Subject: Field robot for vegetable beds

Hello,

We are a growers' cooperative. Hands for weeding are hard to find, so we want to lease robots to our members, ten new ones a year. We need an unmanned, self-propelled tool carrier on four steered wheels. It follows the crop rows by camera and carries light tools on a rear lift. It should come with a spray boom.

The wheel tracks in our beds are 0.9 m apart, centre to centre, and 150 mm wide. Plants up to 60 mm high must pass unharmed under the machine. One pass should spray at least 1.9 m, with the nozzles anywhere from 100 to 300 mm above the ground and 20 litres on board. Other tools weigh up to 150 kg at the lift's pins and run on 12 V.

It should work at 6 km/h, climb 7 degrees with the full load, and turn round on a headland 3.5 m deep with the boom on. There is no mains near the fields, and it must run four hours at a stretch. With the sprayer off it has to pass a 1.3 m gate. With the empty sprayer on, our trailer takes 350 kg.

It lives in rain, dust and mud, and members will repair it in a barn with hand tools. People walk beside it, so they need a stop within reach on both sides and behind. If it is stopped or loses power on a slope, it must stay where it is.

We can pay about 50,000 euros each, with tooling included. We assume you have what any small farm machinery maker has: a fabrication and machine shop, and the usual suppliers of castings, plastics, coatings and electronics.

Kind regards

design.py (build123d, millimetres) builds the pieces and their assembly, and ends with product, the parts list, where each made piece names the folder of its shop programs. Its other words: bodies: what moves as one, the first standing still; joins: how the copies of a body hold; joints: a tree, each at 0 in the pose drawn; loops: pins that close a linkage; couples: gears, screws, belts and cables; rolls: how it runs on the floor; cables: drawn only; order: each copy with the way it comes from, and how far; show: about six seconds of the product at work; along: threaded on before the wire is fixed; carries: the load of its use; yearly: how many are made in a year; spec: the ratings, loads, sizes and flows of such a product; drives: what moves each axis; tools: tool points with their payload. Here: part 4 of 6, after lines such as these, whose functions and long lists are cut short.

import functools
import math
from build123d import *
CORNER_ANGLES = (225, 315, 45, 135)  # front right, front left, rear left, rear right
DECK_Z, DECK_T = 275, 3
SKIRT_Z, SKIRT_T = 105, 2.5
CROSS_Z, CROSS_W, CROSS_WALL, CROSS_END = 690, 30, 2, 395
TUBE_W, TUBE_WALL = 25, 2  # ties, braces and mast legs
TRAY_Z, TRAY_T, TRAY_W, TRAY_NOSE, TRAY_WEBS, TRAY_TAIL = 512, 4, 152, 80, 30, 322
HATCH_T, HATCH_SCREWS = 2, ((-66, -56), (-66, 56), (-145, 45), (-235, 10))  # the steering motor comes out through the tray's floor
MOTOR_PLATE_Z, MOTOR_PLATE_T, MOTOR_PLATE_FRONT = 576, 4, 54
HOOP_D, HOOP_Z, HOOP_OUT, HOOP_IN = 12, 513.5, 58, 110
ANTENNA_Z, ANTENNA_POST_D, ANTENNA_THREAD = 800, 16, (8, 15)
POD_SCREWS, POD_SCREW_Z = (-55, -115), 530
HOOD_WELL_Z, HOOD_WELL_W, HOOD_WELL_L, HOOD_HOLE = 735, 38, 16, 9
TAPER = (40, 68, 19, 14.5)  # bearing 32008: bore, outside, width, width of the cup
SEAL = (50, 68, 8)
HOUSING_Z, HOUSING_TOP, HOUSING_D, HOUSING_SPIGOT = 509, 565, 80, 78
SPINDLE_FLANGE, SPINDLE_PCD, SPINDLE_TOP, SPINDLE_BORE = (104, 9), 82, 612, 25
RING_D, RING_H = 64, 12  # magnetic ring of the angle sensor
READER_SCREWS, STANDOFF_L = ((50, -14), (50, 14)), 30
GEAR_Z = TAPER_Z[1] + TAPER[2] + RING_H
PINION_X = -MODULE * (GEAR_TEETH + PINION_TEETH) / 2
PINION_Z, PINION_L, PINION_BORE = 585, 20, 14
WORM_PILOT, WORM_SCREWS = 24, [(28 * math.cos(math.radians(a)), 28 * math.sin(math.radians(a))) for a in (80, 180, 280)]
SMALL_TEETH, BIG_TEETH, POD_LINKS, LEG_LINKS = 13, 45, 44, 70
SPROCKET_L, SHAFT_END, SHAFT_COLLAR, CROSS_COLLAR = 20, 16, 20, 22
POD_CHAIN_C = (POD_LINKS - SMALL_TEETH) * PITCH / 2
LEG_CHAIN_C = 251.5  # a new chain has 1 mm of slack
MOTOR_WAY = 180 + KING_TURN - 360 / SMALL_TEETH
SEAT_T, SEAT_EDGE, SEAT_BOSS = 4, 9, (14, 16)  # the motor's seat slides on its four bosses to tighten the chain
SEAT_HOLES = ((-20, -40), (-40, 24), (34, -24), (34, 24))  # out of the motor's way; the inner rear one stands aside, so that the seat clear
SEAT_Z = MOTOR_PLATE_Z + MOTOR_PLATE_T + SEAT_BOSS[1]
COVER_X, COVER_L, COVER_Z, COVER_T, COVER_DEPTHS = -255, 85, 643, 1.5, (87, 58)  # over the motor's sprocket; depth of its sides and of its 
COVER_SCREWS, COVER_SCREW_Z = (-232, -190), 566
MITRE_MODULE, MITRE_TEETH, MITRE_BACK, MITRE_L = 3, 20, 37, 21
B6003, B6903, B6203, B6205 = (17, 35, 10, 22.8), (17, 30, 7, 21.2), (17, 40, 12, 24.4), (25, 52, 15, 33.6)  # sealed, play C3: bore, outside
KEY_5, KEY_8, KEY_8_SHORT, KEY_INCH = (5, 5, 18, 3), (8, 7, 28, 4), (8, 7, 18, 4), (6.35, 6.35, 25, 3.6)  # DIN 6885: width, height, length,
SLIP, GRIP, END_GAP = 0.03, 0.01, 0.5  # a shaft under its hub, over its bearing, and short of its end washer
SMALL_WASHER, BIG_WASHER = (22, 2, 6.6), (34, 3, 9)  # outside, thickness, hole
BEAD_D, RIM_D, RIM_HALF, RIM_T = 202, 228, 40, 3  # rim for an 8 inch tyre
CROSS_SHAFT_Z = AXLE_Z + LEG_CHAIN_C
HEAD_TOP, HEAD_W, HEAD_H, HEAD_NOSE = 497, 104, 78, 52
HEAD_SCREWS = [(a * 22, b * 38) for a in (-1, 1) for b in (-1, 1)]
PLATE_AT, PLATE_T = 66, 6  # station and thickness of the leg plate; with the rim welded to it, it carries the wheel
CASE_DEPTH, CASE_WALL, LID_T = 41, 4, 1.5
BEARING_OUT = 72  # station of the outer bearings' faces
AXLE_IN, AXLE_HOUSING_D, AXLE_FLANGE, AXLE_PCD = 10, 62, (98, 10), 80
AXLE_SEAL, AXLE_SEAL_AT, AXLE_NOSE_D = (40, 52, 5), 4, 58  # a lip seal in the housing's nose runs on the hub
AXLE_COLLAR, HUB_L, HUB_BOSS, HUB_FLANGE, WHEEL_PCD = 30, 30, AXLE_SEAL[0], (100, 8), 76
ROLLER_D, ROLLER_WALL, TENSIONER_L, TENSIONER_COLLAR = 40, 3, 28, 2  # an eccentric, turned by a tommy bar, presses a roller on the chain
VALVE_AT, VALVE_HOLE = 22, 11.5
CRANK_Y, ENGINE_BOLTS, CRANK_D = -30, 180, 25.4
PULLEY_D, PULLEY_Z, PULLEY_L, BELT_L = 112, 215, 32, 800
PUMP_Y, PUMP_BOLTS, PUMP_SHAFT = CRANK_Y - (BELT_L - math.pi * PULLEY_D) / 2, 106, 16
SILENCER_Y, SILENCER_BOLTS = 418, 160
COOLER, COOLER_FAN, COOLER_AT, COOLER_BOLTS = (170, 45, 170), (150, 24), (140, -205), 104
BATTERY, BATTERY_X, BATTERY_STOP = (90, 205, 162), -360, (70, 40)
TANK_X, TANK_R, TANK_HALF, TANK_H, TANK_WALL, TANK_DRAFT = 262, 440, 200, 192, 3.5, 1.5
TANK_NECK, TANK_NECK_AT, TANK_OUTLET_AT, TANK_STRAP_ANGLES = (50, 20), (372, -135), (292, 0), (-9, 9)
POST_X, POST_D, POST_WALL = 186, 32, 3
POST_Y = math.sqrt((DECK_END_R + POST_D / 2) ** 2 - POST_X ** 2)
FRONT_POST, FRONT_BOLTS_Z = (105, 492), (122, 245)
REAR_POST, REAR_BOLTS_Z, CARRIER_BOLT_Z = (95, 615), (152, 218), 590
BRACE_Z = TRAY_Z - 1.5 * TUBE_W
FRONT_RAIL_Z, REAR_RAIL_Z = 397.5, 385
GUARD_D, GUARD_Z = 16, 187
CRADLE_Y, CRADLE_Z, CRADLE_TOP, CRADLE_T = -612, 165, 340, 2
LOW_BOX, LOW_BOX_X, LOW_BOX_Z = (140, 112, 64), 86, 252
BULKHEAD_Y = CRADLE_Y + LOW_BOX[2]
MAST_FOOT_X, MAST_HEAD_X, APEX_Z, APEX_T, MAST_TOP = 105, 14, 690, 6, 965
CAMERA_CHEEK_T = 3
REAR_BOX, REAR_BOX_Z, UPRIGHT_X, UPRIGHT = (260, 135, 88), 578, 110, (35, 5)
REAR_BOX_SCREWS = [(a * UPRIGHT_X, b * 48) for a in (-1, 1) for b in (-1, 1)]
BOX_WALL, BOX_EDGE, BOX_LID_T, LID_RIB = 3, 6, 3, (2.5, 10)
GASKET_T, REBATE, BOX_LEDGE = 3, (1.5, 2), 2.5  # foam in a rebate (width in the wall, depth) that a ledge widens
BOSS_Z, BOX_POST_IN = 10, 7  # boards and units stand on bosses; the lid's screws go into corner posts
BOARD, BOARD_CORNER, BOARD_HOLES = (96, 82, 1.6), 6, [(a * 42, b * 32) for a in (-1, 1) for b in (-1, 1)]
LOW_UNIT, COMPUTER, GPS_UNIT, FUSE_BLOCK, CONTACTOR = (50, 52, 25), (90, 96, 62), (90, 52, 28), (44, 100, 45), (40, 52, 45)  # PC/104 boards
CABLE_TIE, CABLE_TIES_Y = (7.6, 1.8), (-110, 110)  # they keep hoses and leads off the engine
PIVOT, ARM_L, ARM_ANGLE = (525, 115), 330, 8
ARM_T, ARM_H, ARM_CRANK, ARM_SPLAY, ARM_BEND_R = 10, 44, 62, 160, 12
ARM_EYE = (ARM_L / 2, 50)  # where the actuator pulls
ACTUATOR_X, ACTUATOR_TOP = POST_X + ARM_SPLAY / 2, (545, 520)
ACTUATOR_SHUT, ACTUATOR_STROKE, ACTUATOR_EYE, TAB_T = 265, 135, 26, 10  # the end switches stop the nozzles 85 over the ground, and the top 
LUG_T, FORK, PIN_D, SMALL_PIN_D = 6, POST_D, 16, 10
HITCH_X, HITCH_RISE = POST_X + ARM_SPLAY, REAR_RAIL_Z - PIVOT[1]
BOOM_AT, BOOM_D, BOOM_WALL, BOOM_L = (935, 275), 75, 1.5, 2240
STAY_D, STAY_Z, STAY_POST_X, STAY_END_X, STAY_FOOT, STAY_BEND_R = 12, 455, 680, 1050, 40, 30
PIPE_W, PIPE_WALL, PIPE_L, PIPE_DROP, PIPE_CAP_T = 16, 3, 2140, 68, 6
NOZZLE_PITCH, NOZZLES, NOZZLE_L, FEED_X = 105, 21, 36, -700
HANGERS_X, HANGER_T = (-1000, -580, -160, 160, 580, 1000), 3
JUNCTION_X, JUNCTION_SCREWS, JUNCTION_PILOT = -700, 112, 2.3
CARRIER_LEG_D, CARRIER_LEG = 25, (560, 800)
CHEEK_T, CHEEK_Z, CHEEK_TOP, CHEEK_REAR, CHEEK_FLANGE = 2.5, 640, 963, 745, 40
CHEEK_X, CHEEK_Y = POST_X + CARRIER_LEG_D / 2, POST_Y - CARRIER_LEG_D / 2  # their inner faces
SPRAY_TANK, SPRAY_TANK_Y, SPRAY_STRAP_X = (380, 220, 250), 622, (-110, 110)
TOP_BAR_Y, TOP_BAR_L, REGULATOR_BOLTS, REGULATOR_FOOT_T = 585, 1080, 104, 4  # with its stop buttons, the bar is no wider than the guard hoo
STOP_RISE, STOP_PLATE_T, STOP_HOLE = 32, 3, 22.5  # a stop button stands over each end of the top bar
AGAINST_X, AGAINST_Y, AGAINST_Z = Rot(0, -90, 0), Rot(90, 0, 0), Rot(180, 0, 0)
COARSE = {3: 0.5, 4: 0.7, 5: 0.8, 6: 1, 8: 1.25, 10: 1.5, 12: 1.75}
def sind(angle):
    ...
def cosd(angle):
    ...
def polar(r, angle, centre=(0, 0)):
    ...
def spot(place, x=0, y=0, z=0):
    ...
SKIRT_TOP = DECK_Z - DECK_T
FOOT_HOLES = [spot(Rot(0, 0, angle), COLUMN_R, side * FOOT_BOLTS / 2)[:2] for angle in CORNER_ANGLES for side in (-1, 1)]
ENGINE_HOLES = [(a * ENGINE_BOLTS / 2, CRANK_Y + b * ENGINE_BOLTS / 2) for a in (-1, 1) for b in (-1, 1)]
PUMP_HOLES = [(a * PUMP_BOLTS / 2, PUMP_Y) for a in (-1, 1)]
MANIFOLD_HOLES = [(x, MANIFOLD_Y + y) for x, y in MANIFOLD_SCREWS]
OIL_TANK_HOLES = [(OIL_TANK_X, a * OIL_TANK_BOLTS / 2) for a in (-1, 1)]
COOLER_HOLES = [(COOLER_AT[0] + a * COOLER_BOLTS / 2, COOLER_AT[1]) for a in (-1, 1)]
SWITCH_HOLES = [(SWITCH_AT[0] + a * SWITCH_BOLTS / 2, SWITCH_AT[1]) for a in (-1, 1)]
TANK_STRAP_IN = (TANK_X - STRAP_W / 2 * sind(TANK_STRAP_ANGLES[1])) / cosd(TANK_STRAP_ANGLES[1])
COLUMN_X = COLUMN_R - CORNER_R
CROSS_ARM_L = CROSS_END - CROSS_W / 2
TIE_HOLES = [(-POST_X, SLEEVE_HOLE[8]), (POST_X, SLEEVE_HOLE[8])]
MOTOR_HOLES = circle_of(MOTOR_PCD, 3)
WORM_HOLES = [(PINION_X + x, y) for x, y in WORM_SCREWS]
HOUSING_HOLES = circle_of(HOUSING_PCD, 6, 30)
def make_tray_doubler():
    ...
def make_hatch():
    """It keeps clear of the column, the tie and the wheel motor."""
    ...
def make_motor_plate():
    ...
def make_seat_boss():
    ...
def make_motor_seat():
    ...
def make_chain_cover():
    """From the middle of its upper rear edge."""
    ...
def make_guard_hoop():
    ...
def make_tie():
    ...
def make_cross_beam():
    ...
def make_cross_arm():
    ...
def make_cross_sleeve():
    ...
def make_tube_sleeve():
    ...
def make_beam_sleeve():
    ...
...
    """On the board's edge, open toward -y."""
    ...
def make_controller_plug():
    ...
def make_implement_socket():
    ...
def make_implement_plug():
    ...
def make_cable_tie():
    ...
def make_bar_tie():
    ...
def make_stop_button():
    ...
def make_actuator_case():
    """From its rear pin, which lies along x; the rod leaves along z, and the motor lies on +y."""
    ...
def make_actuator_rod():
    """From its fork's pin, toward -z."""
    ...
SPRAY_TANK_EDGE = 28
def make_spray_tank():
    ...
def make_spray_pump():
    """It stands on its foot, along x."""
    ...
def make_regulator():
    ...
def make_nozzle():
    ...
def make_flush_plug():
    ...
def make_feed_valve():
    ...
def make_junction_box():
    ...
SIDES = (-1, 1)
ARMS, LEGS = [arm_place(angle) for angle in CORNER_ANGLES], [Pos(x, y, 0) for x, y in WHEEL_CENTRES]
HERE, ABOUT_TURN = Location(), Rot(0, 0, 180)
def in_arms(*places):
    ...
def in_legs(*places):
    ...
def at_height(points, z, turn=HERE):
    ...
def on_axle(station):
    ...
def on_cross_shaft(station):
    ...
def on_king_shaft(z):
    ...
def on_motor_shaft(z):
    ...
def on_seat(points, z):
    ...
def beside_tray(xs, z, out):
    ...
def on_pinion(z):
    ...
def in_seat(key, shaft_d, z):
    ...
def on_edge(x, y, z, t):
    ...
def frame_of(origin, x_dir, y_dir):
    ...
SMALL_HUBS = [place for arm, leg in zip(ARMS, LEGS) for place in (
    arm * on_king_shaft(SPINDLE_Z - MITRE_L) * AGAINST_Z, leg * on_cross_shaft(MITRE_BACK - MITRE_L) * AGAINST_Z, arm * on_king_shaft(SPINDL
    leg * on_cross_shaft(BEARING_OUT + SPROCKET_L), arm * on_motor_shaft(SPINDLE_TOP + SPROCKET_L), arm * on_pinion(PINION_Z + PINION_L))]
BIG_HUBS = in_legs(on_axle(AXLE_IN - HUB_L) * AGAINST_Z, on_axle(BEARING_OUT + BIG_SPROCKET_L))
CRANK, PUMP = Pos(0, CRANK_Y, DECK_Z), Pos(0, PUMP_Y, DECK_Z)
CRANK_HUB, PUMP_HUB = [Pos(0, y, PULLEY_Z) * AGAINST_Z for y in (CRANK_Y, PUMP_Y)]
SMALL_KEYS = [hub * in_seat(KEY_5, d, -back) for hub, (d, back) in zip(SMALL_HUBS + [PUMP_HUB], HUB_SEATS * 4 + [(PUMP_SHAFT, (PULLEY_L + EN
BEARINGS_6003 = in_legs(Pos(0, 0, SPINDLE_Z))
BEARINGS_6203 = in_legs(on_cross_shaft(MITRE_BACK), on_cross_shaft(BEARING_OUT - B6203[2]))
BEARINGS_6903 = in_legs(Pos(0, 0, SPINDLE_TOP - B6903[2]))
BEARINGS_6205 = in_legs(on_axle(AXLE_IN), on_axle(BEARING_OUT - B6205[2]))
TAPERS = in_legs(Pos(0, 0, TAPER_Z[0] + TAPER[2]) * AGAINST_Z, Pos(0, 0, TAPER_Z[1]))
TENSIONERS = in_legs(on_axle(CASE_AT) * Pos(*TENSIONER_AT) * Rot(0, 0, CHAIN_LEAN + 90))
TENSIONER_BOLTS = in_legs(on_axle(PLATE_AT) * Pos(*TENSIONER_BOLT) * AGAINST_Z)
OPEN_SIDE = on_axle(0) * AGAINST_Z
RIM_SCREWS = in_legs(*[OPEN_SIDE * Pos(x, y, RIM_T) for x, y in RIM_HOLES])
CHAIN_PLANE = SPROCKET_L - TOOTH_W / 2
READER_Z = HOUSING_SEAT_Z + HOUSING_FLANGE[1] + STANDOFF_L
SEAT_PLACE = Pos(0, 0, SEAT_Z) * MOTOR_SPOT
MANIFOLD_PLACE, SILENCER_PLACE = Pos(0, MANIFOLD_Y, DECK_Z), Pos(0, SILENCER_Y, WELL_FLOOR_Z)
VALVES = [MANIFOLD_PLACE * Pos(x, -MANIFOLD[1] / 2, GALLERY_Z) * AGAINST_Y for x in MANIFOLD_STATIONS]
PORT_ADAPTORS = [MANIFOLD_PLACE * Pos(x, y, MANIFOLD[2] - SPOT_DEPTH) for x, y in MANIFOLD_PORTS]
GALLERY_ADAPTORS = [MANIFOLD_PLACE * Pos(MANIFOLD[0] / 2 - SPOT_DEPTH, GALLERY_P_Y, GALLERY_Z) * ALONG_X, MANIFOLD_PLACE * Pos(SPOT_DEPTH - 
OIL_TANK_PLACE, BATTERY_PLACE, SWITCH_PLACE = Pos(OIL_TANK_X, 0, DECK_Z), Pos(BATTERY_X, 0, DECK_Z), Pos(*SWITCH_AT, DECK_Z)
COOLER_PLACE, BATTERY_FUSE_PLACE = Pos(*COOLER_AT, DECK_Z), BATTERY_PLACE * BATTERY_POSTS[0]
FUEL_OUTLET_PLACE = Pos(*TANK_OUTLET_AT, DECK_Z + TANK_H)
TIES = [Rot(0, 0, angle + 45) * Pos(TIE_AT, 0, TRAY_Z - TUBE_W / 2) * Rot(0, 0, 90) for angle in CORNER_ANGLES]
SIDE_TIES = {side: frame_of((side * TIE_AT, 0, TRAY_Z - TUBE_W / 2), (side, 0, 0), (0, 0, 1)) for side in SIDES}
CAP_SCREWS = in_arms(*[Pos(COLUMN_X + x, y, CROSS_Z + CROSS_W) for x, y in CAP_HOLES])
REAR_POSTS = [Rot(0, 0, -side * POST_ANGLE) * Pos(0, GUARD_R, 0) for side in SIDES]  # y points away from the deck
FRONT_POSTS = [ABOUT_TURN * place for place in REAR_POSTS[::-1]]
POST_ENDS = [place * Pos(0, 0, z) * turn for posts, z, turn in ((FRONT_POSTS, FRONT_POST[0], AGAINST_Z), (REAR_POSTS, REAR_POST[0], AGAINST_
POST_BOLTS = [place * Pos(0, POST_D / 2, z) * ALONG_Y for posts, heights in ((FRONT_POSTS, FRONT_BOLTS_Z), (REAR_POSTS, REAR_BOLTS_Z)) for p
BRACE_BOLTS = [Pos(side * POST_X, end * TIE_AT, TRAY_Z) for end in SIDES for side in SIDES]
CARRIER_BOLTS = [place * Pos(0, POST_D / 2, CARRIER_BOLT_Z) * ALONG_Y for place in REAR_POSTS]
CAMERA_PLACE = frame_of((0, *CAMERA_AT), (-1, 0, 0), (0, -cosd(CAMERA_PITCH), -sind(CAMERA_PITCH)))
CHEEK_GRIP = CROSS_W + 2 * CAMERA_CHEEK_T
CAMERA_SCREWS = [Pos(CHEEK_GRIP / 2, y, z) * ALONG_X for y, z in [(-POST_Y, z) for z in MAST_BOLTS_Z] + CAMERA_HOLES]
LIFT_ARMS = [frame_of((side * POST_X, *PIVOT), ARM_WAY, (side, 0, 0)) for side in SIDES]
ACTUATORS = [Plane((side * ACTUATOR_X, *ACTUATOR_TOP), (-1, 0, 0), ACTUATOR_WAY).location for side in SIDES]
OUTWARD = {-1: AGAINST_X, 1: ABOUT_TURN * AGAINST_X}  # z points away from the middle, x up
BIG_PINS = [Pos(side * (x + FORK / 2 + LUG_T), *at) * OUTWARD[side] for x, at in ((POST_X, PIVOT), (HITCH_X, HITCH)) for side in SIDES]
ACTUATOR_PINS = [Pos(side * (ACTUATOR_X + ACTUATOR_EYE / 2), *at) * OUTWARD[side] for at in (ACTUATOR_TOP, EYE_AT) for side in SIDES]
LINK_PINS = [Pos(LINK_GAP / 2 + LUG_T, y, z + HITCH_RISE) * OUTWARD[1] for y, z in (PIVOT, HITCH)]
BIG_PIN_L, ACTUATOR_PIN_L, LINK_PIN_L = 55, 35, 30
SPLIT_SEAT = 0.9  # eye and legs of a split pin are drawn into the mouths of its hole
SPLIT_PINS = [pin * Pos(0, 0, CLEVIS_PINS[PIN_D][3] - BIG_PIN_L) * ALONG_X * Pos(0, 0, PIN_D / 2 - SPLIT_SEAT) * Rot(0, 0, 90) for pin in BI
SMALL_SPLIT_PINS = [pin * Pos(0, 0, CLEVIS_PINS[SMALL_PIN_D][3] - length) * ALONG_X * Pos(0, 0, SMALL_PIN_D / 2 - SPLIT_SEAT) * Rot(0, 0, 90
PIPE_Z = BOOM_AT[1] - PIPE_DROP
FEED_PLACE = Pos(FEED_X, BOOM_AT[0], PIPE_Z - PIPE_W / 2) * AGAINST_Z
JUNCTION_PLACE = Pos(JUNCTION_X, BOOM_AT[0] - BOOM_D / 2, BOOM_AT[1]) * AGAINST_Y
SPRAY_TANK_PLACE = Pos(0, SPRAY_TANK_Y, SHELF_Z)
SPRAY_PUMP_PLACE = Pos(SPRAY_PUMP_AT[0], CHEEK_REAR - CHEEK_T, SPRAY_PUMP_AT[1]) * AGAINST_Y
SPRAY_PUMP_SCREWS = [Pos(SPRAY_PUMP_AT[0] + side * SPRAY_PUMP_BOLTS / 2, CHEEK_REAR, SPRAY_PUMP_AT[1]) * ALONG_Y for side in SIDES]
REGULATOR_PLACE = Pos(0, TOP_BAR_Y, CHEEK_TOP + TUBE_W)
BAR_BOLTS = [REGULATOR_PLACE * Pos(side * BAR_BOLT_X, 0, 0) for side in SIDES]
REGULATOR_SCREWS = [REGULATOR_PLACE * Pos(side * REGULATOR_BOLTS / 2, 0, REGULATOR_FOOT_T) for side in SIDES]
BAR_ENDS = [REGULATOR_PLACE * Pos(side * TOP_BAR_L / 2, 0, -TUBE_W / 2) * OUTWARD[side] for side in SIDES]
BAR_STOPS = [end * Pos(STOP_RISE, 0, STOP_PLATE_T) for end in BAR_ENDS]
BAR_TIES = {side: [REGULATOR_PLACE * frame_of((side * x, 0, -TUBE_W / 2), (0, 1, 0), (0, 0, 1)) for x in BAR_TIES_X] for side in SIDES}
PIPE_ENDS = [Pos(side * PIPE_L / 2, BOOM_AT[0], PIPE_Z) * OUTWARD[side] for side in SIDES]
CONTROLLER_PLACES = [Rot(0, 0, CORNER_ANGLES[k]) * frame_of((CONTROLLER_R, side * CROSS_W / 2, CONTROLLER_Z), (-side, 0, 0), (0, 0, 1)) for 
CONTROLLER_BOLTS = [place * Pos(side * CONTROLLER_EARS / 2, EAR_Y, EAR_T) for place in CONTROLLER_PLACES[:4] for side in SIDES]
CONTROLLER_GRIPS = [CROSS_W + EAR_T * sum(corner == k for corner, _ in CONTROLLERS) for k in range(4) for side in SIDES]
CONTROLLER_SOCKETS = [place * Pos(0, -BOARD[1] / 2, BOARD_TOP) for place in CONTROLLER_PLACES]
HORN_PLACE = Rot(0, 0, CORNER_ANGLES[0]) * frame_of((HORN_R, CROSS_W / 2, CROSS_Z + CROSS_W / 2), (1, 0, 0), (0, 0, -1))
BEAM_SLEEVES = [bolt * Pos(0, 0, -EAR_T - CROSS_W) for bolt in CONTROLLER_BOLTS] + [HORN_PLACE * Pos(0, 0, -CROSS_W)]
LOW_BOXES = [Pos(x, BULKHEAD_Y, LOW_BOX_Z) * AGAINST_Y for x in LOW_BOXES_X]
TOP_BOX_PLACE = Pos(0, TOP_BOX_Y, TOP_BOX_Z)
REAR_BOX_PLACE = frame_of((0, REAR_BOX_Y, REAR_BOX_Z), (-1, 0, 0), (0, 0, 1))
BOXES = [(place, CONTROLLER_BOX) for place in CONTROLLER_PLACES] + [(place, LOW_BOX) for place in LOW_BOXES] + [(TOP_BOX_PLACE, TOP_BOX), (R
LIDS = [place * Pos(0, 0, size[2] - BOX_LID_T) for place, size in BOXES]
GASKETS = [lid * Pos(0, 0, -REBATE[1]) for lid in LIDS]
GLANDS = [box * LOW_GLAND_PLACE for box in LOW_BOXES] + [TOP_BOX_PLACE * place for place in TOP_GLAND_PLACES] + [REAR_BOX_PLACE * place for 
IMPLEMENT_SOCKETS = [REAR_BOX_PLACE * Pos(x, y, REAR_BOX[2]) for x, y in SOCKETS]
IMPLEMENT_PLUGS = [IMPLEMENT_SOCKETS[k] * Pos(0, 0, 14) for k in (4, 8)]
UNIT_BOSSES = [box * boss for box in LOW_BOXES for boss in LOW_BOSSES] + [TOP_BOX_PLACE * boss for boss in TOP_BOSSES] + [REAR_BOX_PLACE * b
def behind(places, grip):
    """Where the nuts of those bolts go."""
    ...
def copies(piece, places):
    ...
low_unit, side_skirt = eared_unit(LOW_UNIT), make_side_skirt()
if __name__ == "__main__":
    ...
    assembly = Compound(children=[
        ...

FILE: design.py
        *copies(make_tray_doubler(), in_arms(Pos(0, 0, TRAY_Z + TRAY_T))),  # Tray doubler
        *copies(make_motor_plate(), in_arms(Pos(0, 0, MOTOR_PLATE_Z))),  # Motor plate
        *copies(make_seat_boss(), in_arms(*on_seat(SEAT_HOLES, -SEAT_BOSS[1]))),  # Seat boss
        *copies(make_guard_hoop(), in_arms(Pos(0, 0, HOOP_Z))),  # Guard hoop
        *copies(make_tie(), TIES),  # Tie
        *copies(make_tube_sleeve(), [tie * Pos(x, 0, -TUBE_W / 2) for tie in TIES for x, d in TIE_HOLES] + behind(BRACE_BOLTS, TUBE_W) + behind(BAR_BOLTS, 0)),  # Tube sleeve
        *copies(make_beam_sleeve(), BEAM_SLEEVES),  # Beam sleeve
        Rot(0, 0, CORNER_ANGLES[2]) * Pos(0, 0, CROSS_Z + CROSS_W / 2) * make_cross_beam(),  # Cross beam-1
        *copies(make_cross_arm(), [Rot(0, 0, angle) * Pos(CROSS_END - CROSS_ARM_L / 2, 0, CROSS_Z + CROSS_W / 2) for angle in CORNER_ANGLES[1::2]]),  # Cross arm
        *copies(make_cross_sleeve(), behind(CAP_SCREWS, 0)),  # Cross sleeve
        *copies(hex_bolt(8, 40), CAP_SCREWS),  # Cap bolt
        *copies(make_hood_boss(), in_arms(Pos(COLUMN_X, 0, CROSS_Z + CROSS_W))),  # Hood boss
        Pos(0, 0, CROSS_Z + CROSS_W) * make_antenna_post(),  # Antenna post-1
        *copies(hex_bolt(8, 12), at_height(FOOT_HOLES, SKIRT_TOP, AGAINST_Z)),  # Foot bolt
        *copies(make_hatch(), in_arms(Pos(0, 0, TRAY_Z - HATCH_T))),  # Hatch
        *copies(button_screw(5, 6), in_arms(*at_height(HATCH_SCREWS, TRAY_Z - HATCH_T, AGAINST_Z))),  # Hatch screw
        *copies(make_cable_tie(), [Pos(0, y, 0) * tie for tie in SIDE_TIES.values() for y in CABLE_TIES_Y]),  # Cable tie

        *copies(make_pod(), ARMS),  # Pod
        *copies(make_pod_pad(), ARMS),  # Pod pad
        *copies(button_screw(4, 12), in_arms(*beside_tray(POD_SCREWS, POD_SCREW_Z, 8))),  # Pod screw
        *copies(make_chain_cover(), in_arms(Pos(COVER_X, 0, COVER_Z))),  # Chain cover
        *copies(button_screw(4, 6), in_arms(*beside_tray(COVER_SCREWS, COVER_SCREW_Z, COVER_T))),  # Cover screw
        HERE * make_hood(),  # Hood-1
        *copies(washer(8.4, 16, 1.6), in_arms(Pos(COLUMN_X, 0, HOOD_WELL_Z))),  # Hood washer
        *copies(button_screw(8, 16), in_arms(Pos(COLUMN_X, 0, HOOD_WELL_Z + 1.6))),  # Hood screw

        *copies(make_steering_housing(), in_arms(Pos(0, 0, HOUSING_SEAT_Z))),  # Steering housing
        *copies(button_screw(6, 25), in_arms(*at_height(HOUSING_HOLES, TRAY_Z, AGAINST_Z))),  # Housing screw
        *copies(shaft_seal(SEAL), in_legs(Pos(0, 0, HOUSING_Z))),  # Spindle seal
        *copies(make_taper_cup(), TAPERS),  # Taper cup
        *copies(make_taper_cone(), TAPERS),  # Taper cone
        *copies(make_spindle(), in_legs(Pos(0, 0, SPINDLE_Z))),  # Spindle
        *copies(countersunk_screw(8, 25), in_legs(*at_height(SPINDLE_HOLES, HEAD_TOP + SPINDLE_FLANGE[1]))),  # Spindle screw
        *copies(make_sensor_ring(), in_legs(Pos(0, 0, GEAR_Z - RING_H))),  # Sensor ring
        *copies(make_sensor_head(), in_arms(Pos(0, 0, READER_Z))),  # Sensor head
        *copies(make_standoff(), in_arms(*at_height(READER_SCREWS, READER_Z - STANDOFF_L))),  # Standoff
        *copies(pan_screw(3, 8, 5.6, 2.4), in_arms(*at_height(READER_SCREWS, READER_Z + 3))),  # Sensor screw
        *copies(parallel_key(KEY_8_SHORT), in_legs(in_seat(KEY_8_SHORT, TAPER[0], SPINDLE_KEY_Z))),  # Spindle key
        *copies(make_steering_gear(), in_legs(Pos(0, 0, NUT_Z))),  # Steering gear
        *copies(make_spindle_nut(), in_legs(Pos(0, 0, NUT_Z))),  # Spindle nut
        *copies(make_steering_motor(), in_arms(Pos(PINION_X, 0, MOTOR_PLATE_Z))),  # Steering motor
        *copies(motor_shaft(WORM_SHAFT, KEY_5, 6), in_arms(on_pinion(MOTOR_PLATE_Z))),  # Steering motor shaft
        *copies(make_steering_pinion(), in_arms(on_pinion(PINION_Z))),  # Steering pinion
        *copies(make_wheel_motor(), in_arms(SEAT_PLACE)),  # Wheel motor
        *copies(motor_shaft(ORBITAL_SHAFT, KEY_5, 6), in_arms(on_motor_shaft(SEAT_Z))),  # Wheel motor shaft
        *copies(cap_screw(6, 12, 10, 5), in_arms(*at_height(WORM_HOLES, MOTOR_PLATE_Z + MOTOR_PLATE_T), *on_seat(MOTOR_HOLES, SEAT_T))),  # Motor screw
        *copies(make_motor_seat(), in_arms(SEAT_PLACE)),  # Motor seat
        *copies(washer(6.4, 12, 1.6), in_arms(*on_seat(SEAT_HOLES, SEAT_T))),  # Seat washer
        *copies(hex_bolt(6, 12), in_arms(*on_seat(SEAT_HOLES, SEAT_T + 1.6))),  # Seat bolt

        *copies(make_king_shaft(), in_arms(on_king_shaft(SPINDLE_Z))),  # King shaft
        *copies(make_cross_shaft(), in_legs(on_cross_shaft(MITRE_BACK))),  # Cross shaft
        *copies(make_axle(), in_legs(on_axle(AXLE_IN))),  # Axle
        *copies(make_mitre_gear(), [hub * Pos(0, 0, MITRE_BACK - MITRE_L) * AGAINST_Z for k, hub in enumerate(SMALL_HUBS) if k % 6 < 2]),  # Mitre gear
        *copies(make_small_sprocket(), [hub * Pos(0, 0, -SPROCKET_L) for k, hub in enumerate(SMALL_HUBS) if 2 <= k % 6 < 5]),  # Small sprocket
        *copies(make_big_sprocket(), in_legs(on_axle(BEARING_OUT))),  # Big sprocket
        *copies(roller_chain(SMALL_TEETH, POD_CHAIN_C, POD_LINKS), in_arms(Pos(0, 0, SPINDLE_TOP + CHAIN_PLANE) * Rot(0, 0, MOTOR_WAY))),  # Pod chain
        *copies(roller_chain(BIG_TEETH, LEG_CHAIN_C, LEG_LINKS), in_legs(on_axle(BEARING_OUT + CHAIN_PLANE))),  # Leg chain
        *copies(parallel_key(KEY_5), SMALL_KEYS),  # Small key
        *copies(make_small_end_washer(), SMALL_HUBS + [PUMP_HUB]),  # Small end washer
        *copies(button_screw(6, 12), [hub * Pos(0, 0, SMALL_WASHER[1]) for hub in SMALL_HUBS + [PUMP_HUB]]),  # Small end screw
        *copies(parallel_key(KEY_8), in_legs(*[on_axle(AXLE_IN) * in_seat(KEY_8, B6205[0], z) for z in AXLE_KEYS])),  # Axle key
        *copies(make_big_end_washer(), BIG_HUBS + [CRANK_HUB]),  # Big end washer
        *copies(button_screw(8, 20), [hub * Pos(0, 0, BIG_WASHER[1]) for hub in BIG_HUBS + [CRANK_HUB]]),  # Big end screw
        *copies(outer_ring(B6003), BEARINGS_6003),  # Shaft bearing outer ring
        *copies(inner_ring(B6003), BEARINGS_6003),  # Shaft bearing inner ring
        *copies(outer_ring(B6203), BEARINGS_6203),  # Cross bearing outer ring
        *copies(inner_ring(B6203), BEARINGS_6203),  # Cross bearing inner ring
        *copies(outer_ring(B6903), BEARINGS_6903),  # Top bearing outer ring
        *copies(inner_ring(B6903), BEARINGS_6903),  # Top bearing inner ring
        *copies(outer_ring(B6205), BEARINGS_6205),  # Axle bearing outer ring
        *copies(inner_ring(B6205), BEARINGS_6205),  # Axle bearing inner ring

        *copies(make_gear_head(), in_legs(Pos(0, 0, CROSS_SHAFT_Z))),  # Gear head
        *copies(make_bearing_sleeve(), in_legs(on_cross_shaft(MITRE_BACK))),  # Bearing sleeve
        *copies(make_leg_plate(), in_legs(on_axle(PLATE_AT))),  # Leg plate
        *copies(make_case_rim(), in_legs(on_axle(CASE_AT))),  # Case rim
        *copies(make_case_boss(), in_legs(*[on_axle(CASE_AT + CASE_DEPTH) * Pos(x, y, 0) for x, y in CASE_BOSSES])),  # Case boss
        *copies(make_case_plug(), in_legs(*[on_axle(PLATE_AT) * Pos(x, y, 0) * AGAINST_Z for x, y in CASE_PLUGS])),  # Case plug
        *copies(make_case_gasket(), in_legs(on_axle(CASE_AT + CASE_DEPTH - GASKET_T))),  # Case gasket
        *copies(make_case_lid(), in_legs(on_axle(CASE_AT + CASE_DEPTH))),  # Case lid
        *copies(button_screw(5, 10), in_legs(*[on_axle(CASE_AT + CASE_DEPTH + LID_T) * Pos(x, y, 0) for x, y in CASE_BOSSES])),  # Case screw
        *copies(button_screw(8, 20), in_legs(*[on_cross_shaft(CASE_AT) * Pos(x, y, 0) for x, y in HEAD_SCREWS])),  # Head screw
        *copies(make_axle_housing(), in_legs(on_axle(AXLE_IN))),  # Axle housing
        *copies(shaft_seal(AXLE_SEAL), in_legs(on_axle(AXLE_SEAL_AT))),  # Axle seal
        *copies(button_screw(8, 16), in_legs(*[on_axle(CASE_AT) * Pos(x, y, 0) for x, y in AXLE_HOLES])),  # Axle housing screw
        *copies(make_tensioner(), TENSIONERS),  # Tensioner
        *copies(make_chain_roller(), TENSIONERS),  # Chain roller
        *copies(hex_bolt(8, 45), TENSIONER_BOLTS),  # Tensioner bolt
        *copies(lock_nut(8), behind(TENSIONER_BOLTS, PLATE_T + TENSIONER_L)),  # Tensioner nut
        *copies(make_hub(), in_legs(OPEN_SIDE * Pos(0, 0, -AXLE_IN))),  # Hub
        *copies(make_rim_half(), in_legs(OPEN_SIDE)),  # Rim half
        *copies(make_inner_rim_half(), in_legs(on_axle(0))),  # Inner rim half
        *copies(button_screw(8, 20), RIM_SCREWS),  # Rim screw
        *copies(lock_nut(8), behind(RIM_SCREWS, 2 * RIM_T)),  # Rim nut
        *copies(make_tyre(), in_legs(on_axle(0))),  # Tyre
        *copies(make_tyre_valve(), in_legs(OPEN_SIDE * Pos(0, BEAD_D / 2 - RIM_T - 0.3, VALVE_AT) * AGAINST_Y)),  # Tyre valve
        *copies(hex_bolt(8, 25), in_legs(*[on_axle(RIM_T) * Pos(x, y, 0) for x, y in WHEEL_HOLES])),  # Wheel bolt
        *copies(lock_nut(8), behind(in_legs(*[on_axle(RIM_T) * Pos(x, y, 0) for x, y in WHEEL_HOLES]), 2 * RIM_T + HUB_FLANGE[1])),  # Wheel nut

        CRANK * make_engine(),  # Engine-1
        CRANK * AGAINST_Z * motor_shaft(CRANK_SHAFT, KEY_INCH, 8),  # Crankshaft-1
        CRANK_HUB * in_seat(KEY_INCH, CRANK_D, -(PULLEY_L + END_GAP) / 2) * parallel_key(KEY_INCH),  # Crank key-1
        Pos(0, CRANK_Y, PULLEY_Z) * pulley(CRANK_D, KEY_INCH),  # Engine pulley-1
        *copies(hex_bolt(8, 16), at_height(ENGINE_HOLES, SKIRT_TOP, AGAINST_Z)),  # Engine bolt
        PUMP * make_pump(),  # Pump-1
        PUMP * AGAINST_Z * motor_shaft(PUMP_STEPS, KEY_5, 6),  # Pump shaft-1
        Pos(0, PUMP_Y, PULLEY_Z) * pulley(PUMP_SHAFT, KEY_5),  # Pump pulley-1
        *copies(hex_bolt(8, 25), at_height(PUMP_HOLES, DECK_Z + PUMP_FLANGE_T)),  # Pump bolt
        *copies(lock_nut(8), at_height(PUMP_HOLES, SKIRT_TOP, AGAINST_Z)),  # Pump nut
        Pos(0, CRANK_Y, PULLEY_Z + PULLEY_L - 10) * make_belt(),  # Belt-1

        MANIFOLD_PLACE * make_manifold(),  # Manifold-1
        *copies(make_wheel_valve(), VALVES),  # Wheel valve
        *copies(hose_adaptor(14, 17), PORT_ADAPTORS),  # Port adaptor
        *copies(hose_adaptor(18, 22), GALLERY_ADAPTORS),  # Gallery adaptor
        OIL_TANK_PLACE * make_oil_tank(),  # Oil tank-1
        COOLER_PLACE * make_oil_cooler(),  # Oil cooler-1
        SILENCER_PLACE * make_silencer(),  # Silencer-1
        *copies(hex_bolt(8, 16), at_height(MANIFOLD_HOLES + OIL_TANK_HOLES + COOLER_HOLES, SKIRT_TOP, AGAINST_Z) + [SILENCER_PLACE * Pos(side * SILENCER_BOLTS / 2, 0, -SKIRT_T) * AGAINST_Z for side in SIDES]),  # Deck bolt
        BATTERY_PLACE * make_battery(),  # Battery-1
        BATTERY_FUSE_PLACE * make_battery_fuse(),  # Battery fuse-1
        BATTERY_FUSE_PLACE * Pos(0, 0, FUSE_BAR_T) * hex_bolt(6, 12),  # Terminal bolt-1
        BATTERY_PLACE * strap(BATTERY[0], BATTERY[2], 4, DECK_T),  # Battery strap-1
        SWITCH_PLACE * make_main_switch(),  # Main switch-1
        SWITCH_PLACE * Pos(0, 0, 48) * make_switch_key(),  # Switch key-1
        *copies(button_screw(6, 16), at_height(SWITCH_HOLES, DECK_Z + 5)),  # Switch screw
        *copies(lock_nut(6), at_height(SWITCH_HOLES, SKIRT_TOP, AGAINST_Z)),  # Switch nut
        Pos(0, 0, DECK_Z) * make_fuel_tank(),  # Fuel tank-1
        Pos(*TANK_NECK_AT, DECK_Z + TANK_H) * make_filler_neck(),  # Filler neck-1
        Pos(*TANK_NECK_AT, DECK_Z + TANK_H + TANK_NECK[1]) * make_fuel_cap(),  # Fuel cap-1
        FUEL_OUTLET_PLACE * make_fuel_outlet(),  # Fuel outlet-1
        *copies(strap(TANK_R - TANK_STRAP_IN, TANK_H, 15, DECK_T), [Rot(0, 0, angle) * Pos((TANK_R + TANK_STRAP_IN) / 2, 0, DECK_Z) for angle in TANK_STRAP_ANGLES]),  # Fuel tank strap

        *copies(make_front_post(), [place * Pos(0, 0, FRONT_POST[0]) for place in FRONT_POSTS]),  # Front post
        *copies(make_rear_post(), [place * Pos(0, 0, REAR_POST[0]) for place in REAR_POSTS]),  # Rear post
        *copies(make_post_sleeve(), behind(POST_BOLTS, 0)),  # Post sleeve
        *copies(round_plug(POST_D, POST_WALL, 8), POST_ENDS),  # Post plug
        *copies(make_rail(), [Pos(-POST_X, -POST_Y, FRONT_RAIL_Z), Pos(-POST_X, POST_Y, REAR_RAIL_Z)]),  # Rail
        *copies(make_brace(), [Pos(side * POST_X, end * POST_Y, BRACE_Z) * Rot(0, 0, -90 * end) for end in SIDES for side in SIDES]),  # Brace
        *copies(hex_bolt(10, 50), POST_BOLTS),  # Post bolt
        *copies(lock_nut(10), behind(POST_BOLTS, POST_D + SKIRT_T + 0.1)),  # Post nut
        *copies(hex_bolt(8, 60), BRACE_BOLTS),  # Brace bolt
        *copies(lock_nut(8), behind(BRACE_BOLTS, 2 * TUBE_W)),  # Brace nut
        *copies(make_mast_leg(), [Pos(0, -POST_Y, 0) * turn * frame_of(((MAST_FOOT_X + MAST_HEAD_X) / 2, 0, (MAST_LEG_Z + APEX_Z) / 2), (-sind(MAST_LEAN), 0, cosd(MAST_LEAN)), (cosd(MAST_LEAN), 0, sind(MAST_LEAN))) for turn in (ABOUT_TURN, HERE)]),  # Mast leg
        Pos(0, -POST_Y, APEX_Z) * make_apex_plate(),  # Apex plate-1
        frame_of((0, -POST_Y, (MAST_Z + MAST_TOP) / 2), (0, 0, 1), (1, 0, 0)) * make_mast(),  # Mast-1
        *copies(make_mast_sleeve(), behind(CAMERA_SCREWS[:2], CAMERA_CHEEK_T)),  # Mast sleeve
        Pos(0, -POST_Y, MAST_TOP) * square_plug(CROSS_W, CROSS_WALL),  # Mast plug-1
        *copies(make_camera_cheek(), [on_edge(side * (CROSS_W + CAMERA_CHEEK_T) / 2, -POST_Y, MAST_TOP, CAMERA_CHEEK_T) for side in SIDES]),  # Camera cheek
        CAMERA_PLACE * make_camera(),  # Camera-1
        *copies(hex_bolt(6, 45), CAMERA_SCREWS),  # Camera bolt
        *copies(lock_nut(6), behind(CAMERA_SCREWS, CHEEK_GRIP)),  # Camera nut
        Pos(0, CRADLE_Y, CRADLE_Z) * make_cradle(),  # Cradle-1
        Pos(0, BULKHEAD_Y + CRADLE_T, LOW_BOX_Z) * AGAINST_Y * make_bulkhead(),  # Bulkhead-1
        TOP_BOX_PLACE * Pos(0, 0, -CRADLE_T) * make_box_shelf(),  # Box shelf-1

        Rot(0, 0, 90 - GUARD_HALF) * Pos(0, 0, GUARD_Z) * make_guard_rod(),  # Guard rod-1
        *copies(make_outrigger(), [Pos(side * POST_X, POST_Y, ACTUATOR_TOP[1]) * Rot(0, 0, 90 - 90 * side) for side in SIDES]),  # Outrigger
        *copies(make_upright(), [frame_of((side * UPRIGHT_X, POST_Y + TUBE_W / 2, UPRIGHT_Z), (-1, 0, 0), (0, 0, 1)) for side in SIDES]),  # Upright
        *copies(make_pivot_lug(), [on_edge(side * POST_X + way * (FORK + LUG_T) / 2, *PIVOT, LUG_T) for side in SIDES for way in SIDES]),  # Pivot lug
        *copies(make_link_lug(), [on_edge(side * (LINK_GAP + LUG_T) / 2, POST_Y, REAR_RAIL_Z, LUG_T) for side in SIDES]),  # Link lug
        *copies(make_actuator_lug(), [on_edge(side * ACTUATOR_X, POST_Y, ACTUATOR_TOP[1], TAB_T) for side in SIDES]),  # Actuator lug
        *copies(make_lift_arm(), LIFT_ARMS),  # Lift arm
        *copies(make_arm_tab(), [on_edge(side * ACTUATOR_X, *polar(ARM_EYE[0], ARM_ANGLE, PIVOT), TAB_T) * Rot(0, 0, ARM_ANGLE) for side in SIDES]),  # Arm tab
        *copies(make_arm_bush(), [arm * Pos(x, y, 0) * AGAINST_Y for arm in LIFT_ARMS for x, y in ((0, 0), (ARM_L, ARM_SPLAY))]),  # Arm bush
        on_edge(0, PIVOT[0], REAR_RAIL_Z, ARM_T) * Rot(0, 0, ARM_ANGLE) * make_top_link(),  # Top link-1
        *copies(make_actuator_case(), ACTUATORS),  # Actuator
        *copies(make_actuator_rod(), [place * Pos(0, 0, ACTUATOR_L) for place in ACTUATORS]),  # Actuator rod
        *copies(clevis_pin(PIN_D, BIG_PIN_L), BIG_PINS),  # Arm pin
        *copies(clevis_pin(SMALL_PIN_D, ACTUATOR_PIN_L), ACTUATOR_PINS),  # Actuator pin
        *copies(clevis_pin(SMALL_PIN_D, LINK_PIN_L), LINK_PINS),  # Link pin
        *copies(washer(17, 30, 3), behind(BIG_PINS, FORK + 2 * LUG_T)),  # Arm pin washer
        *copies(washer(10.5, 20, 2), behind(ACTUATOR_PINS, ACTUATOR_EYE)),  # Actuator pin washer
        *copies(split_pin(PIN_D - 2 * SPLIT_SEAT, 3.7, 25 - SPLIT_SEAT, 7.1, 8, 4), SPLIT_PINS),  # Split pin
        *copies(split_pin(SMALL_PIN_D - 2 * SPLIT_SEAT, 2.9, 20 - SPLIT_SEAT, 5.6, 6.4, 3.2), SMALL_SPLIT_PINS),  # Small split pin

        Pos(0, *BOOM_AT) * make_boom(),  # Boom-1
        *copies(round_plug(BOOM_D, BOOM_WALL, 16), [Pos(side * BOOM_L / 2, *BOOM_AT) * OUTWARD[side] for side in SIDES]),  # Boom plug
        *copies(make_hitch_lug(), [on_edge(side * HITCH_X + way * (FORK + LUG_T) / 2, *BOOM_AT, LUG_T) for side in SIDES for way in SIDES]),  # Hitch lug
        *copies(make_headstock(), [on_edge(side * (LINK_GAP + LUG_T) / 2, *BOOM_AT, LUG_T) for side in SIDES]),  # Headstock
        Pos(0, BOOM_AT[0], STAY_Z - STAY_RISE) * make_stay(),  # Stay-1
        *copies(make_stay_post(), [Pos(side * STAY_POST_X, BOOM_AT[0], BOOM_AT[1] + BOOM_D / 2) for side in SIDES]),  # Stay post
        *copies(make_hanger(), [on_edge(x, *BOOM_AT, HANGER_T) for x in HANGERS_X]),  # Hanger
        Pos(0, BOOM_AT[0], PIPE_Z) * make_nozzle_pipe(),  # Nozzle pipe-1
        *copies(make_pipe_cap(), PIPE_ENDS),  # Pipe cap
        *copies(make_flush_plug(), [end * Pos(0, 0, PIPE_CAP_T) for end in PIPE_ENDS]),  # Flush plug
        *copies(make_nozzle(), [Pos(x - FEED_X, 0, 0) * FEED_PLACE for x in NOZZLES_X]),  # Nozzle
        FEED_PLACE * make_feed_valve(),  # Feed valve-1
        JUNCTION_PLACE * make_junction_box(),  # Valve box-1
        *copies(unit_screw(), [JUNCTION_PLACE * Pos(side * JUNCTION_SCREWS / 2, 0, 2) for side in SIDES]),  # Valve box screw
        *copies(make_carrier_leg(), [place * Pos(0, 0, CARRIER_LEG[0]) for place in REAR_POSTS]),  # Carrier leg
        *copies(round_plug(CARRIER_LEG_D, TUBE_WALL, 10), [place * Pos(0, 0, CARRIER_LEG[1]) for place in REAR_POSTS]),  # Leg plug
        *copies(hex_bolt(8, 45), CARRIER_BOLTS),  # Carrier bolt
        *copies(lock_nut(8), behind(CARRIER_BOLTS, POST_D)),  # Carrier nut
        Pos(CHEEK_X, CHEEK_Y, CHEEK_Z) * make_left_cheek(),  # Left cheek-1
        Pos(-CHEEK_X, CHEEK_Y, CHEEK_Z) * make_right_cheek(),  # Right cheek-1
        SPRAY_TANK_PLACE * make_tank_shelf(),  # Tank shelf-1
        SPRAY_TANK_PLACE * make_spray_tank(),  # Spray tank-1
        *copies(strap(*SPRAY_TANK[1:], SPRAY_TANK_EDGE, CHEEK_T), [SPRAY_TANK_PLACE * Pos(x, 0, 0) * Rot(0, 0, 90) for x in SPRAY_STRAP_X]),  # Spray tank strap
        SPRAY_PUMP_PLACE * make_spray_pump(),  # Spray pump-1
        *copies(button_screw(5, 10), SPRAY_PUMP_SCREWS),  # Spray pump screw
        REGULATOR_PLACE * Pos(0, 0, -TUBE_W / 2) * make_top_bar(),  # Top bar-1
        *copies(make_stop_plate(), BAR_ENDS),  # Stop plate
        *copies(make_bar_tie(), BAR_TIES[-1] + BAR_TIES[1]),  # Bar tie
        *copies(make_bar_sleeve(), behind(REGULATOR_SCREWS, REGULATOR_FOOT_T)),  # Bar sleeve
        *copies(hex_bolt(8, 40), BAR_BOLTS),  # Bar bolt
        *copies(lock_nut(8), behind(BAR_BOLTS, TUBE_W + CHEEK_T)),  # Bar nut
        REGULATOR_PLACE * make_regulator(),  # Regulator-1
        *copies(hex_bolt(6, 40), REGULATOR_SCREWS),  # Regulator bolt
        *copies(lock_nut(6), behind(REGULATOR_SCREWS, TUBE_W + REGULATOR_FOOT_T)),  # Regulator nut

        *copies(make_controller_box(), CONTROLLER_PLACES),  # Controller box
        *copies(make_controller_gasket(), GASKETS[:6]),  # Controller gasket
        *copies(make_controller_lid(), LIDS[:6]),  # Controller lid
        *copies(make_controller_board(), [place * Pos(0, 0, BOSS_Z) for place in CONTROLLER_PLACES]),  # Controller board
        *copies(unit_screw(), [place * boss * Pos(0, 0, BOARD[2]) for place in CONTROLLER_PLACES for boss in BOARD_BOSSES]),  # Board screw
        *copies(make_controller_socket(), CONTROLLER_SOCKETS),  # Controller socket
        *copies(make_controller_plug(), CONTROLLER_SOCKETS),  # Controller plug
        *copies(hex_bolt(5, 45), CONTROLLER_BOLTS + [HORN_PLACE * Pos(0, 0, 2)]),  # Cross bolt
        *copies(lock_nut(5), [behind([bolt], grip)[0] for bolt, grip in zip(CONTROLLER_BOLTS, CONTROLLER_GRIPS)] + behind([HORN_PLACE], CROSS_W)),  # Cross nut
        HORN_PLACE * make_horn(),  # Horn-1
        Pos(0, 0, ANTENNA_Z) * make_antenna(),  # Antenna-1
        *copies(make_low_box(), LOW_BOXES),  # Low box
        *copies(make_low_gasket(), GASKETS[6:8]),  # Low gasket
        *copies(make_low_lid(), LIDS[6:8]),  # Low lid
        TOP_BOX_PLACE * make_top_box(),  # Top box-1
        GASKETS[8] * make_top_gasket(),  # Top gasket-1
        LIDS[8] * make_top_lid(),  # Top lid-1
        REAR_BOX_PLACE * make_rear_box(),  # Rear box-1
        GASKETS[9] * make_rear_gasket(),  # Rear gasket-1
        LIDS[9] * make_rear_lid(),  # Rear lid-1
        *copies(box_screw(), [place * Pos(x, y, size[2]) for posts in (box_posts, middle_posts) for place, size in BOXES for x, y in posts(size)]),  # Lid screw
        *copies(box_screw(), [place * Pos(x, y, -CRADLE_T) * AGAINST_Z for place, size in BOXES[6:9] for x, y in box_posts(size)]),  # Box screw
        *copies(button_screw(5, 8), [REAR_BOX_PLACE * Pos(x, y, BOX_WALL) for x, y in REAR_BOX_SCREWS]),  # Rear box screw
        *copies(make_gland(), GLANDS),  # Gland
        *copies(hexagon(19, 0, 2.8, 16), behind(GLANDS, BOX_WALL)),  # Gland nut
        LOW_BOXES[0] * LOW_PLACES[0] * low_unit,  # Converter-1
        LOW_BOXES[0] * LOW_PLACES[1] * low_unit,  # Tilt sensor-1
        LOW_BOXES[1] * LOW_PLACES[0] * low_unit,  # Radio receiver-1
        LOW_BOXES[1] * LOW_PLACES[1] * low_unit,  # Modem-1
        TOP_BOX_PLACE * COMPUTER_PLACE * make_computer(),  # Computer-1
        TOP_BOX_PLACE * GPS_PLACE * eared_unit(GPS_UNIT),  # Satellite receiver-1
        REAR_BOX_PLACE * FUSE_PLACE * eared_unit(FUSE_BLOCK),  # Fuse block-1
        REAR_BOX_PLACE * CONTACTOR_PLACE * eared_unit(CONTACTOR),  # Contactor-1
        *copies(unit_screw(), [boss * Pos(0, 0, 2) for boss in UNIT_BOSSES]),  # Unit screw
        *copies(make_stop_button(), [REAR_BOX_PLACE * STOP_PLACE, *BAR_STOPS]),  # Stop button
        *copies(hexagon(26, 0, 2.5, 22), behind([REAR_BOX_PLACE * STOP_PLACE], BOX_WALL) + behind(BAR_STOPS, STOP_PLATE_T)),  # Stop button nut
        *copies(make_implement_socket(), IMPLEMENT_SOCKETS),  # Implement socket
        *copies(hexagon(24, 0, 3, 20), behind(IMPLEMENT_SOCKETS, BOX_LID_T)),  # Socket nut
        *copies(make_implement_plug(), IMPLEMENT_PLUGS),  # Implement plug
    ])


# ---------------------------------------------------------------- the product
STEEL, STRONG_STEEL, SHAFT_STEEL, ALUMINIUM = "mild steel S235", "structural steel S355", "steel C45", "aluminium 6061-T6"
LEG_STEEL = "structural steel S500MC"  # for the plates of legs and arms
YELLOW, BLACK, GREEN, GREY, ZINC = "#f5b800 paint", "#1c1c1e paint", "#2c4238 paint", "#cdd2d8 paint", "zinc steel"
CORNERS = ("front right", "front left", "rear left", "rear right")


def made(material, finish, *names):
    return {name: {"folder": name.lower().replace(" ", "_"), "material": material, "finish": finish} for name in names}


def standard(size, *names):
    return {name: {"bought": size} for name in names}


def bought(what, material, finish, grams, *threads):
    return {"bought": what, "material": material, "finish": finish, "grams": grams, **({"threads": list(threads)} if threads else {})}


def thread(male, d, start, end, at=(0, 0), pitch=None):
    return {"male": male, "d": d, "pitch": pitch or COARSE[d], "from": [*at, start], "to": [*at, end]}


def shaft_end(steps, d):
    return thread(False, d, steps[-1][2], steps[-1][2] - 2.5 * d)


TAPER_NAME = "taper roller bearing 32008, 40 x 68 x 19"
ENCODER_NAME = "absolute magnetic ring encoder, bore 40, 12 bit, 5 V"
WORM_NAME = "self-locking worm gear motor 12 V 7 A, 14 N m at 27 rpm, 42 rpm free, 18 A stalled, shaft 14"
ORBITAL_NAME = "hydraulic orbital motor 32 cm3, 40 N m at 100 bar, shaft 16, with speed sensor and spring-applied brake of 30 N m that 10 bar releases"
ENGINE_NAME = "petrol engine 494 cm3 V-twin, 12.5 kW at 3600 rpm, vertical shaft 25.4, with governor, 12 V starter, run relay and 30 A charging coil"
PUMP_NAME = "variable axial piston pump 12 cm3, with charge pump, relief valves set to 105 bar, loop flushing valve, towing bypass, 12 V brake valve with hand release, and 12 V swashplate servo that springs to neutral"
ACTUATOR_NAME = f"electric linear actuator 12 V 9 A, 3000 N, 17 mm/s, stroke {ACTUATOR_STROKE}, with load brake, end switches, position output, and built-in driver with current limit and parallel running"
SWITCH_NAME = "battery main switch 12 V 100 A with key"
STRAP_NAME = "webbing strap 22 mm with cam buckle"

PIECES = {
    **made(STEEL, YELLOW, "Deck top", "Side skirt", "Left scallop", "Right scallop", "Front skirt", "Silencer well", "Bearer", "Battery stop", "Case boss", "Case lid", "Carrier leg", "Left cheek", "Right cheek", "Tank shelf"),
    **made(STEEL, YELLOW, "Cross beam", "Cross arm", "Cross sleeve", "Beam sleeve", "Hood boss", "Antenna post"),
    **made(STEEL, BLACK, "Column foot", "Column", "Column cap", "Seat boss", "Guard hoop", "Tie", "Hatch", "Chain cover", "Axle housing", "Top bar", "Stop plate"),
    **made(STEEL, BLACK, "Front post", "Rail", "Brace", "Mast leg", "Apex plate", "Mast", "Cradle", "Bulkhead", "Box shelf"),
    **made(STEEL, BLACK, "Guard rod", "Upright", "Pivot lug", "Link lug", "Actuator lug"),
    **made(LEG_STEEL, YELLOW, "Leg plate", "Case rim"),
    **made(LEG_STEEL, BLACK, "Arm tray", "Tray doubler", "Motor plate"),
    **made(STRONG_STEEL, YELLOW, "Rear skirt", "Rim half", "Inner rim half"),
    **made(STRONG_STEEL, BLACK, "Rear post", "Outrigger", "Lift arm", "Arm tab", "Top link"),
    **made(STRONG_STEEL, GREEN, "Boom", "Hitch lug", "Headstock"),
    **made(STEEL, BLACK, "Tube sleeve", "Mast sleeve", "Bar sleeve", "Post sleeve"),
    **made(STEEL, GREEN, "Stay", "Stay post", "Hanger"),
    **made("stainless steel 304", GREEN, "Nozzle pipe", "Pipe cap"),
    **made(STEEL, ZINC, "Small end washer", "Big end washer", "Motor seat"),
    **made(SHAFT_STEEL, BLACK, "Hub"),
    **made(SHAFT_STEEL, "blackened steel", "Spindle", "Steering gear", "Steering pinion", "King shaft", "Cross shaft", "Axle"),
    **made(ALUMINIUM, BLACK, "Steering housing", "Gear head"),
    **made(ALUMINIUM, "aluminium", "Bearing sleeve", "Manifold", "Camera cheek", "Tensioner"),
    **made("phosphor bronze", "bronze", "Arm bush"),
    **made("acetal (POM)", "white plastic", "Chain roller"),
    **made("foam", "black foam", "Case gasket", "Controller gasket", "Low gasket", "Top gasket", "Rear gasket"),
    **made("PA12", YELLOW, "Pod"),
    **made("rubber", "black rubber", "Pod pad"),
    **made("ABS", "#f5b800 plastic", "Hood"),
    **made("PA12", GREY, "Controller box", "Controller lid", "Low box", "Low lid", "Top box", "Top lid", "Rear box", "Rear lid"),
    **made("FR4", "green board", "Controller board"),
    **made("HDPE", "#ece6d8 plastic", "Fuel tank"),

    **standard("ISO4017 M5x45", "Cross bolt"), **standard("ISO4017 M6x12", "Seat bolt", "Terminal bolt"), **standard("ISO4017 M6x40", "Regulator bolt"), **standard("ISO4017 M6x45", "Camera bolt"),
    **standard("ISO4017 M8x12", "Foot bolt"), **standard("ISO4017 M8x16", "Engine bolt", "Deck bolt"), **standard("ISO4017 M8x25", "Wheel bolt", "Pump bolt"), **standard("ISO4017 M8x40", "Bar bolt", "Cap bolt"),
    **standard("ISO4017 M8x45", "Carrier bolt", "Tensioner bolt"), **standard("ISO4017 M8x60", "Brace bolt"), **standard("ISO4017 M10x50", "Post bolt"),
    **standard("ISO7380 M4x6", "Cover screw"), **standard("ISO7380 M4x12", "Pod screw"), **standard("ISO7380 M5x6", "Hatch screw"), **standard("ISO7380 M5x8", "Rear box screw"), **standard("ISO7380 M5x10", "Case screw", "Spray pump screw"),
    **standard("ISO4762 M6x12", "Motor screw"), **standard("ISO7380 M6x12", "Small end screw"), **standard("ISO7380 M6x16", "Switch screw"), **standard("ISO7380 M6x25", "Housing screw"),
    **standard("ISO7380 M8x16", "Hood screw", "Axle housing screw"), **standard("ISO7380 M8x20", "Big end screw", "Head screw", "Rim screw"),
    **standard("ISO10642 M8x25", "Spindle screw"), **standard("ISO7045 M3x8", "Sensor screw"),
    **standard("ISO7089 M6", "Seat washer"), **standard("ISO7089 M8", "Hood washer"), **standard("ISO7089 M10", "Actuator pin washer"), **standard("ISO7089 M16", "Arm pin washer"),
    **standard("TAPPING 2.9x9.5", "Board screw", "Unit screw", "Valve box screw"), **standard("TAPPING 3.5x16", "Lid screw", "Box screw"),
    **standard("ISO7040 M5", "Cross nut"), **standard("ISO7040 M6", "Switch nut", "Camera nut", "Regulator nut"),
    **standard("ISO7040 M8", "Wheel nut", "Rim nut", "Pump nut", "Brace nut", "Carrier nut", "Bar nut", "Tensioner nut"), **standard("ISO7040 M10", "Post nut"),
    **standard("BEARING 6003", "Shaft bearing outer ring", "Shaft bearing inner ring"), **standard("BEARING 6903", "Top bearing outer ring", "Top bearing inner ring"),
    **standard("BEARING 6203", "Cross bearing outer ring", "Cross bearing inner ring"), **standard("BEARING 6205", "Axle bearing outer ring", "Axle bearing inner ring"), **standard("GLAND M16", "Gland"),

    "Taper cup": bought(TAPER_NAME, "bearing steel 100Cr6", "ground steel", 89),
    "Taper cone": bought(TAPER_NAME, "bearing steel 100Cr6", "ground steel", 181),
    "Spindle seal": bought("rotary shaft seal 50 x 68 x 8, type A, nbr", "rubber NBR", "black rubber", 22),
    "Axle seal": bought("rotary shaft seal 40 x 52 x 5, type A, nbr", "rubber NBR", "black rubber", 8),
    "Spindle nut": bought("self-locking slotted nut KMK 8, M40x1.5, 58 x 9", "steel", "steel", 85, thread(False, 40, 0, 9, pitch=1.5)),
    "Sensor ring": bought(ENCODER_NAME, "stainless steel", "dark grey plastic", 110),
    "Sensor head": bought(ENCODER_NAME, "aluminium", "black plastic", 20),
    "Standoff": bought(f"hexagon standoff M3 x {STANDOFF_L}, male and female, brass", "brass", "nickel", 6, thread(True, 3, 0, -6), thread(False, 3, STANDOFF_L, STANDOFF_L - 8)),
    "Spindle key": bought("parallel key DIN6885 A 8 x 7 x 18, steel C45", SHAFT_STEEL, "steel", 7),
    "Small key": bought("parallel key DIN6885 A 5 x 5 x 18, steel C45", SHAFT_STEEL, "steel", 3.3),
    "Axle key": bought("parallel key DIN6885 A 8 x 7 x 28, steel C45", SHAFT_STEEL, "steel", 11.5),
    "Crank key": bought("parallel key 6.35 x 6.35 x 25, steel C45", SHAFT_STEEL, "steel", 7),

    "Steering motor": bought(WORM_NAME, "aluminium", BLACK, 1575, *[thread(False, 6, 0, -12, at) for at in WORM_SCREWS]),
    "Steering motor shaft": bought(WORM_NAME, "steel", "steel", 75, shaft_end(WORM_SHAFT, 6)),
    "Wheel motor": bought(ORBITAL_NAME, "cast iron", BLACK, 2750, *[thread(False, 6, 0, -12, at) for at in MOTOR_HOLES]),
    "Wheel motor shaft": bought(ORBITAL_NAME, "steel", "steel", 170, shaft_end(ORBITAL_SHAFT, 6)),
    "Mitre gear": bought(f"case-hardened mitre gear, module {MITRE_MODULE}, {MITRE_TEETH} teeth, bore 16, keyway 5", "case-hardening steel 16MnCr5", "blackened steel", 240),
    "Small sprocket": bought("sprocket 08B-1, 13 teeth, bore 16, keyway 5", SHAFT_STEEL, "steel", 170),
    "Big sprocket": bought("sprocket 08B-1, 45 teeth, bore 25, keyway 8", SHAFT_STEEL, "steel", 1600),
    "Pod chain": bought(f"roller chain 08B-1, simplex, {POD_LINKS} pitches", "steel", "blackened steel", 390),
    "Leg chain": bought(f"roller chain 08B-1, simplex, {LEG_LINKS} pitches", "steel", "blackened steel", 615),
    "Tyre": bought("pneumatic lug tyre 4.00-8 with inner tube and flap, 410 x 104, 230 kg", "rubber", "#35302c rubber", 2700),
    "Tyre valve": bought("tyre valve TR13 with cap", "rubber", "black rubber", 10),

    "Engine": bought(ENGINE_NAME, "aluminium", BLACK, 33200, *[thread(False, 8, 0, 18, (x, y - CRANK_Y)) for x, y in ENGINE_HOLES]),
    "Crankshaft": bought(ENGINE_NAME, "steel", "steel", 770, shaft_end(CRANK_SHAFT, 8)),
    "Engine pulley": bought("V-belt pulley SPA 112, one groove, bore 25.4, keyway 6.35", "cast iron", "blackened steel", 1150),
    "Pump pulley": bought("V-belt pulley SPA 112, one groove, bore 16, keyway 5", "cast iron", "blackened steel", 1230),
    "Belt": bought(f"cogged V-belt XPA {BELT_L}", "rubber", "black rubber", 85),
    "Pump": bought(PUMP_NAME, "aluminium", "#55585c paint", 4800),
    "Pump shaft": bought(PUMP_NAME, "steel", "steel", 160, shaft_end(PUMP_STEPS, 6)),
    "Wheel valve": bought("hydraulic cartridge solenoid valve 2/2, normally open, blocking both ways, with its seals, M20x1.5, 20 L/min, 210 bar, coil 12 V 18 W", "steel", "black plastic", 290, thread(True, 20, -CAVITY_SEAL[1], -11, pitch=1.5)),
    "Port adaptor": bought("hydraulic hose adaptor M14x1.5 with captive soft seal, DN6", "steel", ZINC, 33, thread(True, 14, 0, -PORT_STUD, pitch=1.5)),
    "Gallery adaptor": bought("hydraulic hose adaptor M18x1.5 with captive soft seal, DN10", "steel", ZINC, 55, thread(True, 18, 0, -PORT_STUD, pitch=1.5)),
    "Oil tank": bought("hydraulic oil tank 3 L with filter and breather cap, filled", "aluminium", BLACK, 3600, *[thread(False, 8, 0, 18, (0, y)) for x, y in OIL_TANK_HOLES]),
    "Oil cooler": bought("oil cooler 170 x 170 x 45 with guarded fan 12 V 5 A and thermostat, 60 W/K", "aluminium", BLACK, 2100, *[thread(False, 8, 0, 18, (side * COOLER_BOLTS / 2, 0)) for side in SIDES]),
    "Silencer": bought("engine silencer with two inlets and heat shield", "steel", "#3a3a3c paint", 2600, *[thread(False, 8, 0, 18, (side * SILENCER_BOLTS / 2, 0)) for side in SIDES]),
    "Battery": bought("starter battery 12 V 21 Ah, AGM, 205 x 90 x 162", "PP", "#2a2a2c plastic", 7200, thread(False, 6, BATTERY[2] + 14, BATTERY[2] + 2, spot(BATTERY_POSTS[0])[:2])),
    "Battery fuse": bought("battery terminal fuse 125 A, with holder and insulating cap", "PA6", "#b82418 plastic", 60),
    "Battery strap": bought(STRAP_NAME, "fabric", "black fabric", 45),
    "Fuel tank strap": bought(STRAP_NAME, "fabric", "black fabric", 50),
    "Spray tank strap": bought(STRAP_NAME, "fabric", "black fabric", 55),
    "Main switch": bought(SWITCH_NAME, "PA6", "black plastic", 110),
    "Switch key": bought(SWITCH_NAME, "PA6", "#d02818 plastic", 12),
